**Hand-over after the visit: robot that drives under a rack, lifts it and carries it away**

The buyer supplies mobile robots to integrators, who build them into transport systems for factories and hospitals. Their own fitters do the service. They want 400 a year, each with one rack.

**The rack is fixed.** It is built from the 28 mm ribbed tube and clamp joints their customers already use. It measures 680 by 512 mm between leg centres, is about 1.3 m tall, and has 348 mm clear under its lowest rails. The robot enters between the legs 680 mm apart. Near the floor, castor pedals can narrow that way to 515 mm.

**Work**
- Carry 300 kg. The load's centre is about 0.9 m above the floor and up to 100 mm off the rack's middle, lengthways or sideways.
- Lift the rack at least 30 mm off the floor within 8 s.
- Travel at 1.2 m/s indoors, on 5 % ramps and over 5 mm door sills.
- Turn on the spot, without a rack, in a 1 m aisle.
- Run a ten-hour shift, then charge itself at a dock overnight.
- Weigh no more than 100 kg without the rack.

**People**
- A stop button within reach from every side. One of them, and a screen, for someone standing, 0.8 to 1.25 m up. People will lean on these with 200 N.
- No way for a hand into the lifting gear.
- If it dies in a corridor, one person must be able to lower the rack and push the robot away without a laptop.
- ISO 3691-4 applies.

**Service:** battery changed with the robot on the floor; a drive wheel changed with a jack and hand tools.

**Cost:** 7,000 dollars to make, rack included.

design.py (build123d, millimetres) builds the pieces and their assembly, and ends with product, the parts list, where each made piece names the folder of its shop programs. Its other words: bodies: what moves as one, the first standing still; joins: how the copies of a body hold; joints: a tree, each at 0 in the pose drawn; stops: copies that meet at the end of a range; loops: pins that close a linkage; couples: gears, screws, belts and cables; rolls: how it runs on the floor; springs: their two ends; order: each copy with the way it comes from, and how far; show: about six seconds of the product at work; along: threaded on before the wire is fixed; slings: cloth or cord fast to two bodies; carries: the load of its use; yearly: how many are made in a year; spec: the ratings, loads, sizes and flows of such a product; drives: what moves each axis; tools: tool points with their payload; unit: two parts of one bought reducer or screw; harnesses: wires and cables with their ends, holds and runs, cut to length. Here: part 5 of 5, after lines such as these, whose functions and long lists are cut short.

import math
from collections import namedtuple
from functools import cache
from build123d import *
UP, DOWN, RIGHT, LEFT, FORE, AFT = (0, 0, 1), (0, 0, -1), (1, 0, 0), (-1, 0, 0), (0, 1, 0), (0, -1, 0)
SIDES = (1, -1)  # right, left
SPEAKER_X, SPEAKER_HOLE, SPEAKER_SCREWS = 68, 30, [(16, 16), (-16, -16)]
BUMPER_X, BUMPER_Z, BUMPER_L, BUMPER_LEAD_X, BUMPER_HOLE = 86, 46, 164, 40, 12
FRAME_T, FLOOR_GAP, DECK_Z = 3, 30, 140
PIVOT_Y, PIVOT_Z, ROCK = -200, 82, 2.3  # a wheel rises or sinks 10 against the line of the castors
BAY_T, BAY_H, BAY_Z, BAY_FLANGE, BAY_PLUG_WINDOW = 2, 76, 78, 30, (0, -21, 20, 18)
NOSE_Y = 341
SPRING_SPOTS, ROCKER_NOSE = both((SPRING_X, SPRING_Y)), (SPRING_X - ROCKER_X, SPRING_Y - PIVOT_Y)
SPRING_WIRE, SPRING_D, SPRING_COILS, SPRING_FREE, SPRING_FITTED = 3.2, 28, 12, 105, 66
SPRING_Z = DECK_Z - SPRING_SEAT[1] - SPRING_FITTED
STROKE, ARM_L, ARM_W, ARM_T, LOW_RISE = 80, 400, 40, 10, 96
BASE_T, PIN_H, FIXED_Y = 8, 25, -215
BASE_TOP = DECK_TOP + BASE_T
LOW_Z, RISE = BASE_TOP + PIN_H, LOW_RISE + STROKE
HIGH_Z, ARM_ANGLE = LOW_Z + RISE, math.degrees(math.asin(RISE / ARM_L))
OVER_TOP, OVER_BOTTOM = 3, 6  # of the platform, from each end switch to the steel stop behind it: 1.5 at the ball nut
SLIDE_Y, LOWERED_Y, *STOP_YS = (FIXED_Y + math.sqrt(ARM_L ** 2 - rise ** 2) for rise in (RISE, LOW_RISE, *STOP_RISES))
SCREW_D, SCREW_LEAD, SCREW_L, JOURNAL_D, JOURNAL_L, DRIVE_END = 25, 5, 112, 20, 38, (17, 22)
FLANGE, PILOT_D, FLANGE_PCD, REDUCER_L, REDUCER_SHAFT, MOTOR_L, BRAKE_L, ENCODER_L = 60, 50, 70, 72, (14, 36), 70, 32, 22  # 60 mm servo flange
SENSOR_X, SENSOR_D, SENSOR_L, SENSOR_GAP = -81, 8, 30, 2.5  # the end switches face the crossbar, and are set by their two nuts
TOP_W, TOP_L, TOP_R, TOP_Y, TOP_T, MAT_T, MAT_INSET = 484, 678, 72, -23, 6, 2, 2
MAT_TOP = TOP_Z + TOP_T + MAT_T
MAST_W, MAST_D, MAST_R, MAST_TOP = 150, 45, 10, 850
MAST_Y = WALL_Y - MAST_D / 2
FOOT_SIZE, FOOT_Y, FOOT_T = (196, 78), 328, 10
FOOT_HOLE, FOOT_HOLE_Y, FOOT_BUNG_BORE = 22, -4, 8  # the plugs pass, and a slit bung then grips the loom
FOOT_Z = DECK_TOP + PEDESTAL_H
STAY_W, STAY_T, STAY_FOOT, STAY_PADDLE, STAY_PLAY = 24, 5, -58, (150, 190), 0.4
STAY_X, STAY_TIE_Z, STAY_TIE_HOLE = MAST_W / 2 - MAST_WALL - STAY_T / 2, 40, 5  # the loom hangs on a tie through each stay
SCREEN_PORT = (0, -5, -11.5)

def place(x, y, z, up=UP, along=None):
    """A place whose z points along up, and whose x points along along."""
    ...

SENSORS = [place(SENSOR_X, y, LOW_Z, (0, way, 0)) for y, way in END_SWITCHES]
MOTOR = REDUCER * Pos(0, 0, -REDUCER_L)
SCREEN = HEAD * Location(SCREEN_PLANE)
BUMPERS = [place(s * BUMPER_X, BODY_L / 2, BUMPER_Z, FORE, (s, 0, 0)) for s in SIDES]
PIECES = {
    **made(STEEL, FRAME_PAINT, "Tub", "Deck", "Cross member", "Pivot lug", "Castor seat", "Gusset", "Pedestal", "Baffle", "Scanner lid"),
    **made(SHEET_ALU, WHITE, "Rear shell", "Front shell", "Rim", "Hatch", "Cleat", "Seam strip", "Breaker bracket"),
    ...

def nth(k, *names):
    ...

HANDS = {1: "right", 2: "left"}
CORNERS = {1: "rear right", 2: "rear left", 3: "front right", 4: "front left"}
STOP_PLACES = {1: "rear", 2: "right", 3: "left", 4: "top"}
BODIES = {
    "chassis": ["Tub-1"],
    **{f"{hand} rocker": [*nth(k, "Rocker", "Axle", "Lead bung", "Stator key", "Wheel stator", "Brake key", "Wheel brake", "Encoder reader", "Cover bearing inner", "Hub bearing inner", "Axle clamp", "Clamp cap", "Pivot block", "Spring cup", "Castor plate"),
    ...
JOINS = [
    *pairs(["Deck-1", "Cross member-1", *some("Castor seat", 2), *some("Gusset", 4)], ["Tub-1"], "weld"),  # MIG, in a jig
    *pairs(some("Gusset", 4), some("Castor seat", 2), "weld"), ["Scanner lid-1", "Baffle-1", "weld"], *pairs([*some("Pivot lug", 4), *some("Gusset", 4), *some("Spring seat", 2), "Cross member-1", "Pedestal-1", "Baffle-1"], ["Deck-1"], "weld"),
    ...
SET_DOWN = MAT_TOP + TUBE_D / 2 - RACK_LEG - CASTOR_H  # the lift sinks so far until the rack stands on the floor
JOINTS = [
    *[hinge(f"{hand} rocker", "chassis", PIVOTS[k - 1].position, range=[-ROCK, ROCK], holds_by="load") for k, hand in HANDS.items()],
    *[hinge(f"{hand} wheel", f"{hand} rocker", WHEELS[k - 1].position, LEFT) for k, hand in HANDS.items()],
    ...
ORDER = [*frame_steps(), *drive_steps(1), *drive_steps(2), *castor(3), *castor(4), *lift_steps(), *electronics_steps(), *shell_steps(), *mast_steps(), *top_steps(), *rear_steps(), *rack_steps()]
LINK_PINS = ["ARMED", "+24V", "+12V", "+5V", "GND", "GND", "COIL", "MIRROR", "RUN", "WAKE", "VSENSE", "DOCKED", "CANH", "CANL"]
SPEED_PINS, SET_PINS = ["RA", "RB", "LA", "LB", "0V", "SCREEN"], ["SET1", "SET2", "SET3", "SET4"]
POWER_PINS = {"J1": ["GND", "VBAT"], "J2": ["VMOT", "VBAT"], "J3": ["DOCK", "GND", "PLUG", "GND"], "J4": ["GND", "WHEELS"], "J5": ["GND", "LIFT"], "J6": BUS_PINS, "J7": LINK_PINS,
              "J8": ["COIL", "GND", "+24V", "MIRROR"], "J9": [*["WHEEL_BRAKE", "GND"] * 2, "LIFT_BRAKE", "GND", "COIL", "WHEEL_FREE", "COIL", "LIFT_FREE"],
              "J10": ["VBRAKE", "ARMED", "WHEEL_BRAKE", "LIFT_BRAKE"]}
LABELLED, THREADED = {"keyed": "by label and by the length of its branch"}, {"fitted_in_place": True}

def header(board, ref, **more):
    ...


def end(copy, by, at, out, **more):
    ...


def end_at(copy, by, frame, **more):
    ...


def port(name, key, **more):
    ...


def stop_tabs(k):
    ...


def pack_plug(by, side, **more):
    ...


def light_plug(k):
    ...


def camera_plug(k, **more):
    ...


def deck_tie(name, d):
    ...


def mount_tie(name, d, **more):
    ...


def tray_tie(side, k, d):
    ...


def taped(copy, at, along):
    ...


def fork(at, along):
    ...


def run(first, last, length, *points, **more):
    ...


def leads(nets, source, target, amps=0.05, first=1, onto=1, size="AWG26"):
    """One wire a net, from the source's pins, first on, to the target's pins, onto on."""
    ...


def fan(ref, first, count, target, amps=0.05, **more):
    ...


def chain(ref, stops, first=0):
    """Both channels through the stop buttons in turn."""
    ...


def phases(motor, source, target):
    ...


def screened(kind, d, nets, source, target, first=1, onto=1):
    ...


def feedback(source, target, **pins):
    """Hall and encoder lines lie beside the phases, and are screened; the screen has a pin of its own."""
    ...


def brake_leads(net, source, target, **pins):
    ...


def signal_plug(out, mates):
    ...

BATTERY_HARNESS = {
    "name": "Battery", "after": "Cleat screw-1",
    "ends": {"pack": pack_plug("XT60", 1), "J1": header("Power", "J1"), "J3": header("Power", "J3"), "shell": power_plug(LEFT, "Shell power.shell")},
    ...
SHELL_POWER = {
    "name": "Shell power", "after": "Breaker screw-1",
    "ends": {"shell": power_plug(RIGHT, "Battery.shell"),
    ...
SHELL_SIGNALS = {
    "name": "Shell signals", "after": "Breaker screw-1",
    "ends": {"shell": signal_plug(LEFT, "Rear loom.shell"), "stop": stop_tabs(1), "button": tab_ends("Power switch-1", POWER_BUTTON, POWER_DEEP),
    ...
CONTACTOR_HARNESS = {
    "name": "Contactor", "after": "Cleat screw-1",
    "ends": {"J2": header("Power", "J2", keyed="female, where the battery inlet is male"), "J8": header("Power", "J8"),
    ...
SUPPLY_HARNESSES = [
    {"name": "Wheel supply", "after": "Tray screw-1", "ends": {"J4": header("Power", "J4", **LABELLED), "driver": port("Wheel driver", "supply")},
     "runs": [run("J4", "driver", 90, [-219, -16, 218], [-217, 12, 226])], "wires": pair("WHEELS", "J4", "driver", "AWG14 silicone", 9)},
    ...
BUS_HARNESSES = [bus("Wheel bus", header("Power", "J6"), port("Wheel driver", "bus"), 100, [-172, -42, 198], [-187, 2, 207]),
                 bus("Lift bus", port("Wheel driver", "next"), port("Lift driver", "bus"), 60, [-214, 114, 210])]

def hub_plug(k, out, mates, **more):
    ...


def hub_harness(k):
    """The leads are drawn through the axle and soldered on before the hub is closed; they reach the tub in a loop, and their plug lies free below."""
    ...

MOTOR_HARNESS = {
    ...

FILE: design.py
    "ends": {**{f"{hand} {part}": port("Wheel driver", f"{hand} {part}", **LABELLED) for hand in HANDS.values() for part in ("motor", "sensor")},
             **{f"{hand} hub": hub_plug(k, AFT, f"{hand.title()} hub.plug") for k, hand in HANDS.items()},
             "lift motor": port("Lift driver", "motor", **LABELLED), "lift sensor": port("Lift driver", "sensor"), "J9": header("Power", "J9", **LABELLED),
             "winding": end("Lift stator-1", "lead", (MOTOR * Pos(12, FLANGE / 2, 8 - MOTOR_L)).position, UP),
             "brake": end("Lift brake-1", "lead", (MOTOR * Pos(4, FLANGE / 2, -MOTOR_L - BRAKE_L / 2)).position, UP),
             "encoder": end("Lift encoder-1", "lead", (MOTOR * Pos(18, -15, -MOTOR_L - BRAKE_L - ENCODER_L)).position, AFT)},
    "holds": {"base": taped("Lift base-1", [-24, -236, BASE_TOP + 3.5], [0.4, 1, 0]), **deck_tie("motor 3", 7), **deck_tie("motor 2", 9.5), **deck_tie("motor 1", 11.5),
              **mount_tie("right tail", 7), **mount_tie("left tail", 7),
              **tray_tie(-1, 1, 11.5), **tray_tie(-1, 2, 11.5), **tray_tie(-1, 3, 11.5), **tray_tie(-1, 4, 9.5), **tray_tie(-1, 5, 7)},
    "runs": [*[run(f"{hand} hub", f"{hand} tail", 62, cover="sleeve") for hand in HANDS.values()],
             run("right tail", "motor 3", 145, [110, -252, 105], [115, -267, 125], [114, -268, 145], [95, -268, 164], cover="sleeve"), run("motor 3", "motor 2", 135, cover="sleeve"),
             run("left tail", "motor 1", 195, [-110, -252, 105], [-115, -267, 125], [-116, -268, 145], [-138, -263, 164], [-157, -235, 152], cover="sleeve"),
             run("winding", "base", 150, [-12, -150, 217], [-16, -195, 214], [-24, -212, 175]), run("brake", "base", 125, [-6, -172, 214], [-10, -200, 210], [-14, -214, 172]), run("encoder", "base", 39),
             run("base", "motor 2", 69, [-42, -261, 153]), run("motor 2", "motor 1", 144, [-98, -261, 154], [-125, -248, 163], [-150, -236, 158], cover="braid"),
             run("motor 1", "tray 1", 51, cover="braid"), run("tray 2", "J9", 130, [-157, -66, 178], [-163, -68, 205], [-186, -54, 212]), *[run(f"tray {k}", f"tray {k + 1}", 56, cover="braid") for k in range(1, 5)],
             run("tray 3", "left motor", 125, [-159, -5, 178], [-172, 18, 212], [-192, 36, 217]), run("tray 3", "left sensor", 140, [-158, 0, 180], [-163, 18, 212], [-176, 44, 221]),
             run("tray 4", "right motor", 120, [-158, 48, 178], [-170, 66, 212], [-192, 78, 217]), run("tray 4", "right sensor", 150, [-157, 50, 180], [-160, 62, 212], [-175, 85, 221]),
             run("tray 5", "lift motor", 130, [-159, 108, 178], [-172, 132, 210], [-192, 148, 215]), run("tray 5", "lift sensor", 145, [-159, 112, 178], [-166, 130, 210], [-182, 155, 219])],
    "wires": [*[wire for k, hand in HANDS.items() for wire in (*phases(hand, f"{hand} motor", f"{hand} hub"), *brake_leads("WHEEL_BRAKE", "J9", f"{hand} hub", first=2 * k - 1, onto=12))],
              *phases("lift", "lift motor", "winding"), *brake_leads("LIFT_BRAKE", "J9", "brake", first=5),
              *leads(POWER_PINS["J9"][6:8], "J9", "left sensor", 1.5, 7, 9, "AWG22 PTFE"), *leads(POWER_PINS["J9"][8:], "J9", "lift sensor", 0.3, 9, 9, "AWG24 PTFE")],
    "cables": [*[feedback(f"{hand} sensor", f"{hand} hub", onto=4) for hand in HANDS.values()], feedback("lift sensor", "encoder")]}

LIMIT_HARNESS = {
    "name": "Limits", "after": "Tray screw-1",
    "ends": {"driver": port("Lift driver", "limits", **THREADED),
             **{name: end_at(f"End switch-{k}", "lead", at * place(0, 0, -SENSOR_L / 2, DOWN)) for k, (name, at) in enumerate(zip(("raised", "lowered"), SENSORS), 1)}},
    "holds": {**tray_tie(-1, 6, 3), **tray_tie(-1, 7, 3), **{name: taped("Lift base-1", [-116, y, BASE_TOP + 1.5], RIGHT) for name, y in (("middle", 62), ("front", 218))}},
    "runs": [run("driver", "tray 7", 70, [-175, 202, 166]), run("tray 7", "tray 6", 45), run("tray 6", "middle", 100, [-142, 95, 160], [-135, 68, 155]), run("middle", "raised", 65, [-98, 66, 158], [-84, 78, 173]),
             run("driver", "front", 110, [-180, 212, 168], [-135, 224, 158]), run("front", "lowered", 70, [-100, 228, 156], [-88, 243, 168])],
    "wires": [*leads(["LIMIT+", "LIMIT-", "RAISED"], "driver", "raised"), *leads(["LIMIT+", "LIMIT-", "LOWERED"], "driver", "lowered", first=4)]}

REAR_LOOM = {
    "name": "Rear loom", "after": "Cleat screw-1",

    "ends": {**{ref: header("Control", ref) for ref in ("J1", "J4", "J6", "J9", "J11")}, **{ref: header("Control", ref, keyed="by the housing's colour and by label") for ref in ("J2", "J3")},
             "power": header("Power", "J7"), "relay": port("Safety relay", "link"), "monitor": port("Safety relay", "speed"), "encoders": port("Wheel driver", "speed"),
             "computer": port("Computer", "network"), "router": port("Router", "network"), "router supply": port("Router", "supply"),
             **{f"{STOP_PLACES[k]} stop": stop_tabs(k) for k in (2, 3)}, "left light": light_plug(3), "right light": light_plug(4),
             "shell": signal_plug(RIGHT, "Shell signals.shell"), "battery": pack_plug("JST XH 2", -1, **LABELLED)},
    "holds": {"right": fork([176, -150, 190], [0, 1, 0.4]), "left": fork([-174, -160, 178], [0, 1, 0.8]), "bay": taped("Deck-1", [-42, -274, DECK_Z - 1], [1, -0.6, 0]),
              **deck_tie("rear 1", 13), **deck_tie("rear 2", 12), **deck_tie("rear 3", 10.5), **deck_tie("rear 4", 10.5), **deck_tie("rear 5", 7)},
    "runs": [run("J1", "rear 1", 135, [190, -146, 199], [182, -172, 185], [174, -192, 154]), run("J2", "right", 60, [185, -122, 196]), run("J3", "right", 75, [188, -116, 201]), run("J6", "right", 80, [180, -108, 199]),
             run("J4", "right", 85, [175, -102, 198]), run("J9", "right", 90, [171, -96, 196]), run("J11", "right", 95, [198, -100, 204]), run("computer", "right", 190, [232, -20, 192], [218, -75, 206], [186, -115, 207]),
             run("right", "relay", 170, [182, -205, 198], [191, -268, 232]), run("right", "monitor", 190, [190, -205, 204], [210, -266, 238]),
             run("right", "right stop", 90, [186, -200, 167]), run("right", "right light", 165, [200, -190, 190], [232, -215, 232]),
             run("right", "rear 1", 85, cover="braid"), run("rear 1", "rear 5", 140, [172, -265, 148], [168, -312, 147], cover="braid"), run("rear 5", "shell", 38),
             run("rear 1", "rear 2", 145, [160, -260, 149], [125, -288, 149], cover="braid"),
             run("rear 2", "router", 170, [30, -293, 156], [-25, -328, 176]), run("rear 2", "router supply", 180, [20, -292, 160], [-45, -314, 179]),
             run("rear 3", "bay", 130, [-20, -296, 152], [-8, -316, 143], [-20, -302, 133]), run("bay", "battery", 135, [-68, -268, 120], [-72, -240, 83]),
             run("rear 2", "rear 3", 140, cover="braid"), run("rear 3", "rear 4", 175, [-118, -286, 148], [-163, -262, 148], cover="braid"),
             run("rear 4", "left", 67, cover="braid"), run("left", "power", 90, [-169, -116, 199]), run("left", "encoders", 180, [-180, -122, 206], [-180, -70, 196], [-186, -30, 187]),
             run("left", "left stop", 80, [-188, -202, 164]), run("left", "left light", 165, [-188, -200, 185], [-205, -215, 225], [-232, -235, 245])],
    "wires": [*fan("J1", 1, 7, "power", 2, size="AWG22"), *fan("J1", 8, 5, "power", 0.15, onto=8, size="AWG24"), *fan("J9", 1, 2, "router supply", 0.35),
              *fan("J2", 1, 2, "relay", 2, size="AWG22"), *fan("J2", 3, 14, "relay", 0.25, onto=3, size="AWG24"), *fan("J11", 1, 4, "monitor", size="AWG24"),
              *fan("J3", 1, 14, "shell", onto=5), *fan("J4", 5, 2, "shell", onto=19, size="AWG24"), *fan("J3", 15, 2, "battery"),
              *chain("J4", ["right stop", "shell", "left stop"]), *fan("J6", 1, 4, "right light", 0.13), *fan("J6", 5, 4, "left light", 0.13)],
    "cables": [{"kind": "Cat6 slim patch cable", "d": 3.8, "from": "computer", "to": "router"}, screened("2x0.14 screened twisted pair", 4, LINK_PINS[-2:], "J1", "power", 13, 13),
               screened("3x2x0.14 screened cable", 4, SPEED_PINS, "encoders", "monitor", onto=5)]}

COMPUTER_LINK = {"name": "Computer link", "after": "Tray screw-1", "ends": {"J8": header("Control", "J8"), "computer": port("Computer", "link")},
                 "runs": [run("J8", "computer", 65, [213, -6, 191], [198, 12, 188], cover="twisted")], "wires": fan("J8", 1, 6, "computer", 0.8, size="AWG24")}

FRONT_LOOM = {
    "name": "Front loom", "after": "Deck unit screw-1",
    "ends": {"J7": header("Control", "J7", **THREADED), "J10": header("Control", "J10"), "lan": port("Computer", "scanner"), "usb": port("Computer", "lower", **LABELLED), "audio": port("Computer", "audio"),
             "right light": light_plug(1), "left light": light_plug(2), "camera": camera_plug(1, exit=AFT), "speaker": end("Speaker-1", "spade 2.8", [SPEAKER_X, NOSE_Y - 15, BAY_Z], AFT, row=RIGHT, pitch=10),
             "scanner": port("Laser scanner", "network", keyed="D-coded"), "scanner supply": port("Laser scanner", "supply", keyed="A-coded"),
             **{f"{hand} bumper": end_at(f"Bumper strip-{k}", "JST PH 2", BUMPERS[k - 1] * place(BUMPER_LEAD_X, 0, -6, DOWN)) for k, hand in HANDS.items()}},
    "holds": {**tray_tie(1, 4, 6), **tray_tie(1, 5, 6), **tray_tie(1, 6, 6), **tray_tie(1, 7, 6), **mount_tie("front 1", 9), **deck_tie("front 2", 3), **mount_tie("front 3", 3),
              "nose": fork([57, 274, 104], [-0.2, 0.6, -0.8]), "deck": taped("Deck-1", [-65, 330, DECK_Z - 1.2], RIGHT)},
    "runs": [run("J10", "tray 4", 90, [178, -22, 190], [158, -8, 172]), run("J7", "tray 4", 90, [180, -14, 191], [160, -2, 174]), *[run(f"tray {k}", f"tray {k + 1}", 58, cover="braid") for k in (4, 5)],
             run("tray 6", "tray 7", 45, cover="braid"), run("tray 7", "front 1", 85, [155, 212, 156], [143, 229, 149], cover="braid"),
             run("lan", "front 1", 100, [172, 215, 165], [150, 230, 151]), run("usb", "front 1", 115, [186, 218, 163], [152, 233, 150]), run("audio", "front 1", 145, [208, 205, 165], [165, 234, 150], cover="twisted"),
             run("front 1", "right light", 215, [170, 236, 156], [218, 222, 190], [235, 228, 238], cover="sleeve"),
             run("front 1", "front 2", 145), run("front 2", "front 3", 145), run("front 3", "left light", 185, [-200, 226, 156], [-228, 215, 200], [-236, 228, 240]),
             run("front 1", "scanner", 140, [48, 233, 149], [16, 248, 151]), run("front 1", "scanner supply", 160, [30, 233, 148], [-2, 250, 151]),
             run("front 1", "nose", 135, [88, 234, 155], [66, 250, 163], [60, 266, 141], cover="braid"), run("nose", "camera", 120, [22, 310, 72], [2, 330, 59]), run("nose", "speaker", 55),
             run("nose", "right bumper", 200, [62, 312, 108], [82, 335, 127], [108, 348, 118], [122, 348, 60]), run("nose", "deck", 160, [35, 312, 105], [-20, 324, 132]),
             run("deck", "left bumper", 145, [-92, 343, 132], [-112, 349, 112], [-122, 348, 60])],
    "wires": [*fan("J7", 1, 4, "scanner supply", 0.13, size="AWG24"), *fan("J7", 5, 4, "scanner supply", onto=5), *fan("J7", 9, 2, "right bumper"), *fan("J7", 11, 2, "left bumper"),
              *fan("J10", 1, 4, "right light", 0.13), *fan("J10", 5, 4, "left light", 0.13), *leads(["SOUND+", "SOUND-"], "audio", "speaker", 0.6, size="AWG22")],
    "cables": [{"kind": "Cat6 slim patch cable", "d": 3.8, "from": "lan", "to": "scanner"}, {"kind": "USB cable", "d": 3.5, "from": "usb", "to": "camera", "amps": 0.4}]}

# Drawn through the mast on the bench: it hangs on ties above the open top, and the foot's bung grips it. Its tails are led to the computer once the mast stands.
MAST_UP = {"after": "Foot screw-1"}
MAST_LOOM = {
    "name": "Mast loom", "after": "Stay screw-2",
    "ends": {"J5": header("Control", "J5", **MAST_UP), "video": port("Computer", "screen", **LABELLED, **MAST_UP), "usb": port("Computer", "upper", **LABELLED, **MAST_UP),
             "top stop": stop_tabs(4), "camera": camera_plug(2, **LABELLED), "screen": end_at("Touch screen-1", "USB-C", SCREEN * place(*SCREEN_PORT, AFT), **LABELLED)},
    "holds": {**{f"lid {k}": {**taped("Computer-1", [172, y, 198], FORE), **MAST_UP} for k, y in ((1, 55), (2, 145))}, "bundle": fork([118, 226, 205], LEFT), **mount_tie("pedestal", 8.5, **MAST_UP),
              "foot": {"by": "Foot bung-1", "at": [0, MAST_Y + FOOT_HOLE_Y, FOOT_Z + FOOT_T / 2], "along": UP, "after": "Foot bung-1"}, "top": fork([0, MAST_Y, MAST_TOP - 100], UP),
              **{f"{hand} stay": {"tie": f"Head stay-{k}", "at": [SIDES[k - 1] * (STAY_X - STAY_T), MAST_Y + STAY_TIE_HOLE, MAST_TOP + STAY_TIE_Z], "along": UP} for k, hand in HANDS.items()}},
    "runs": [run("J5", "lid 1", 80, [178, 10, 198]), run("lid 1", "lid 2", 95), run("lid 2", "bundle", 120, [163, 203, 203]),
             run("video", "bundle", 95, [166, 215, 197]), run("usb", "bundle", 110, [180, 217, 197]), run("bundle", "pedestal", 130, [84, 232, 210], [56, 266, 226], cover="braid"),
             run("pedestal", "foot", 72, [8, 320, 224], cover="braid"), run("foot", "top", 504, cover="braid"), run("top", "camera", 140),
             run("top", "left stay", 160, [-22, MAST_Y, 805], [-49, MAST_Y, 855]), run("left stay", "screen", 110, [-52, 346, 914], [-14, 342, 926]),
             run("top", "right stay", 160, [22, MAST_Y, 805], [49, MAST_Y, 855], cover="sleeve"), run("right stay", "top stop", 195, [48, 320, 955], [28, 296, 1010], cover="sleeve")],
    "wires": chain("J5", ["top stop"], 3),
    "cables": [{"kind": "USB cable", "d": 4, "from": "video", "to": "screen", "amps": 0.8}, {"kind": "USB cable", "d": 3.5, "from": "usb", "to": "camera", "amps": 0.4}]}


product = {
    "name": "Rack-lifting mobile robot",
    "yearly": 400,
    "pieces": PIECES,
    "bodies": BODIES,
    "joins": JOINS,
    "joints": JOINTS,
    "loops": [{"between": ["inner arms", "platform"], "at": [0, FIXED_Y, HIGH_Z], "axis": RIGHT},
              {"between": ["inner arms", "crossbar"], "at": [0, SLIDE_Y, LOW_Z], "axis": RIGHT}],
    "couples": [{"follows": "lift screw", "drive": "crossbar", "ratio": -360 / SCREW_LEAD, "between": ["Ball screw-1", "Ball nut-1"], "unit": True},
                {"follows": "lift rotor", "drive": "lift screw", "ratio": 25, "between": ["Reducer input-1", "Reducer output-1"], "unit": True}],
    "stops": [{"joint": f"{hand} rocker", "at": s * ROCK, "between": [f"Buffer-{2 * k - (s > 0)}", "Deck-1"]} for k, hand in HANDS.items() for s in SIDES]
    + [{"joint": "lift", "at": -STROKE - OVER_BOTTOM, "between": ["Lift top-1", "Guide column-1"]}],
    "springs": [{"copy": f"Rocker spring-{k}", "from": ["chassis", [*SPRING_SPOTS[k - 1], SPRING_Z + SPRING_FITTED]], "to": [f"{hand} rocker", [*SPRING_SPOTS[k - 1], SPRING_Z]]} for k, hand in HANDS.items()],
    "slings": [["Bellows-1", "chassis", "platform"]],  # the cloth is clamped to rim and platform, and folds between them
    "rolls": {"along": FORE, "wheels": [*[[f"{hand} wheel", f"Tyre-{k}"] for k, hand in HANDS.items()], *[[f"{corner} castor", f"Castor wheel-{k}"] for k, corner in CORNERS.items()]]},
    # For indoor floors. Laden, it climbs 5 % at rated torque, and the brakes hold it on 8 %. It rolls over a 5 mm sill from 0.15 m/s up, and starts against one of 2.5 mm.
    "drives": [*[{"joint": f"{hand} wheel", "by": nth(k, "Wheel stator", "Wheel rotor"), "rated": 10, "peak": 20, "speed": 982, "brake": True} for k, hand in HANDS.items()],  # 1.2 m/s
               # with the scissor flat; stalled at its driver's 6 A, the motor puts 16.4 N m on the coupling and 18.5 kN on the screw
               {"joint": "lift", "by": ["Lift stator-1", "Lift rotor-1"], "rated": 4200, "peak": 4550, "speed": 13, "brake": True}],
    "tools": [{"on": "Platform-1", "at": [0, TOP_Y, MAT_TOP], "payload_kg": 300}],
    "carries": [{"on": ["Platform-1"], "newtons": 2940}],
    "harnesses": [hub_harness(1), hub_harness(2), MOTOR_HARNESS, LIMIT_HARNESS, *SUPPLY_HARNESSES, *BUS_HARNESSES, COMPUTER_LINK, CONTACTOR_HARNESS, BATTERY_HARNESS, SHELL_POWER, SHELL_SIGNALS, REAR_LOOM, FRONT_LOOM, MAST_LOOM],
    "order": ORDER,
    "show": [{"move": {"roll": 500}, "seconds": 1.4},
             {"move": {"lift": -SET_DOWN}, "seconds": 0.8}, {"move": {"lift": -STROKE, "rack": STROKE - SET_DOWN}, "seconds": 0.8},
             {"move": {"lift": -SET_DOWN, "rack": 0}, "seconds": 0.8}, {"move": {"lift": 0}, "seconds": 0.8},
             {"move": {"roll": 1000}, "seconds": 1.4}],
    "spec": {"grams": 78000 + 13000, "volts": 38.4, "run_hours": 10},
}
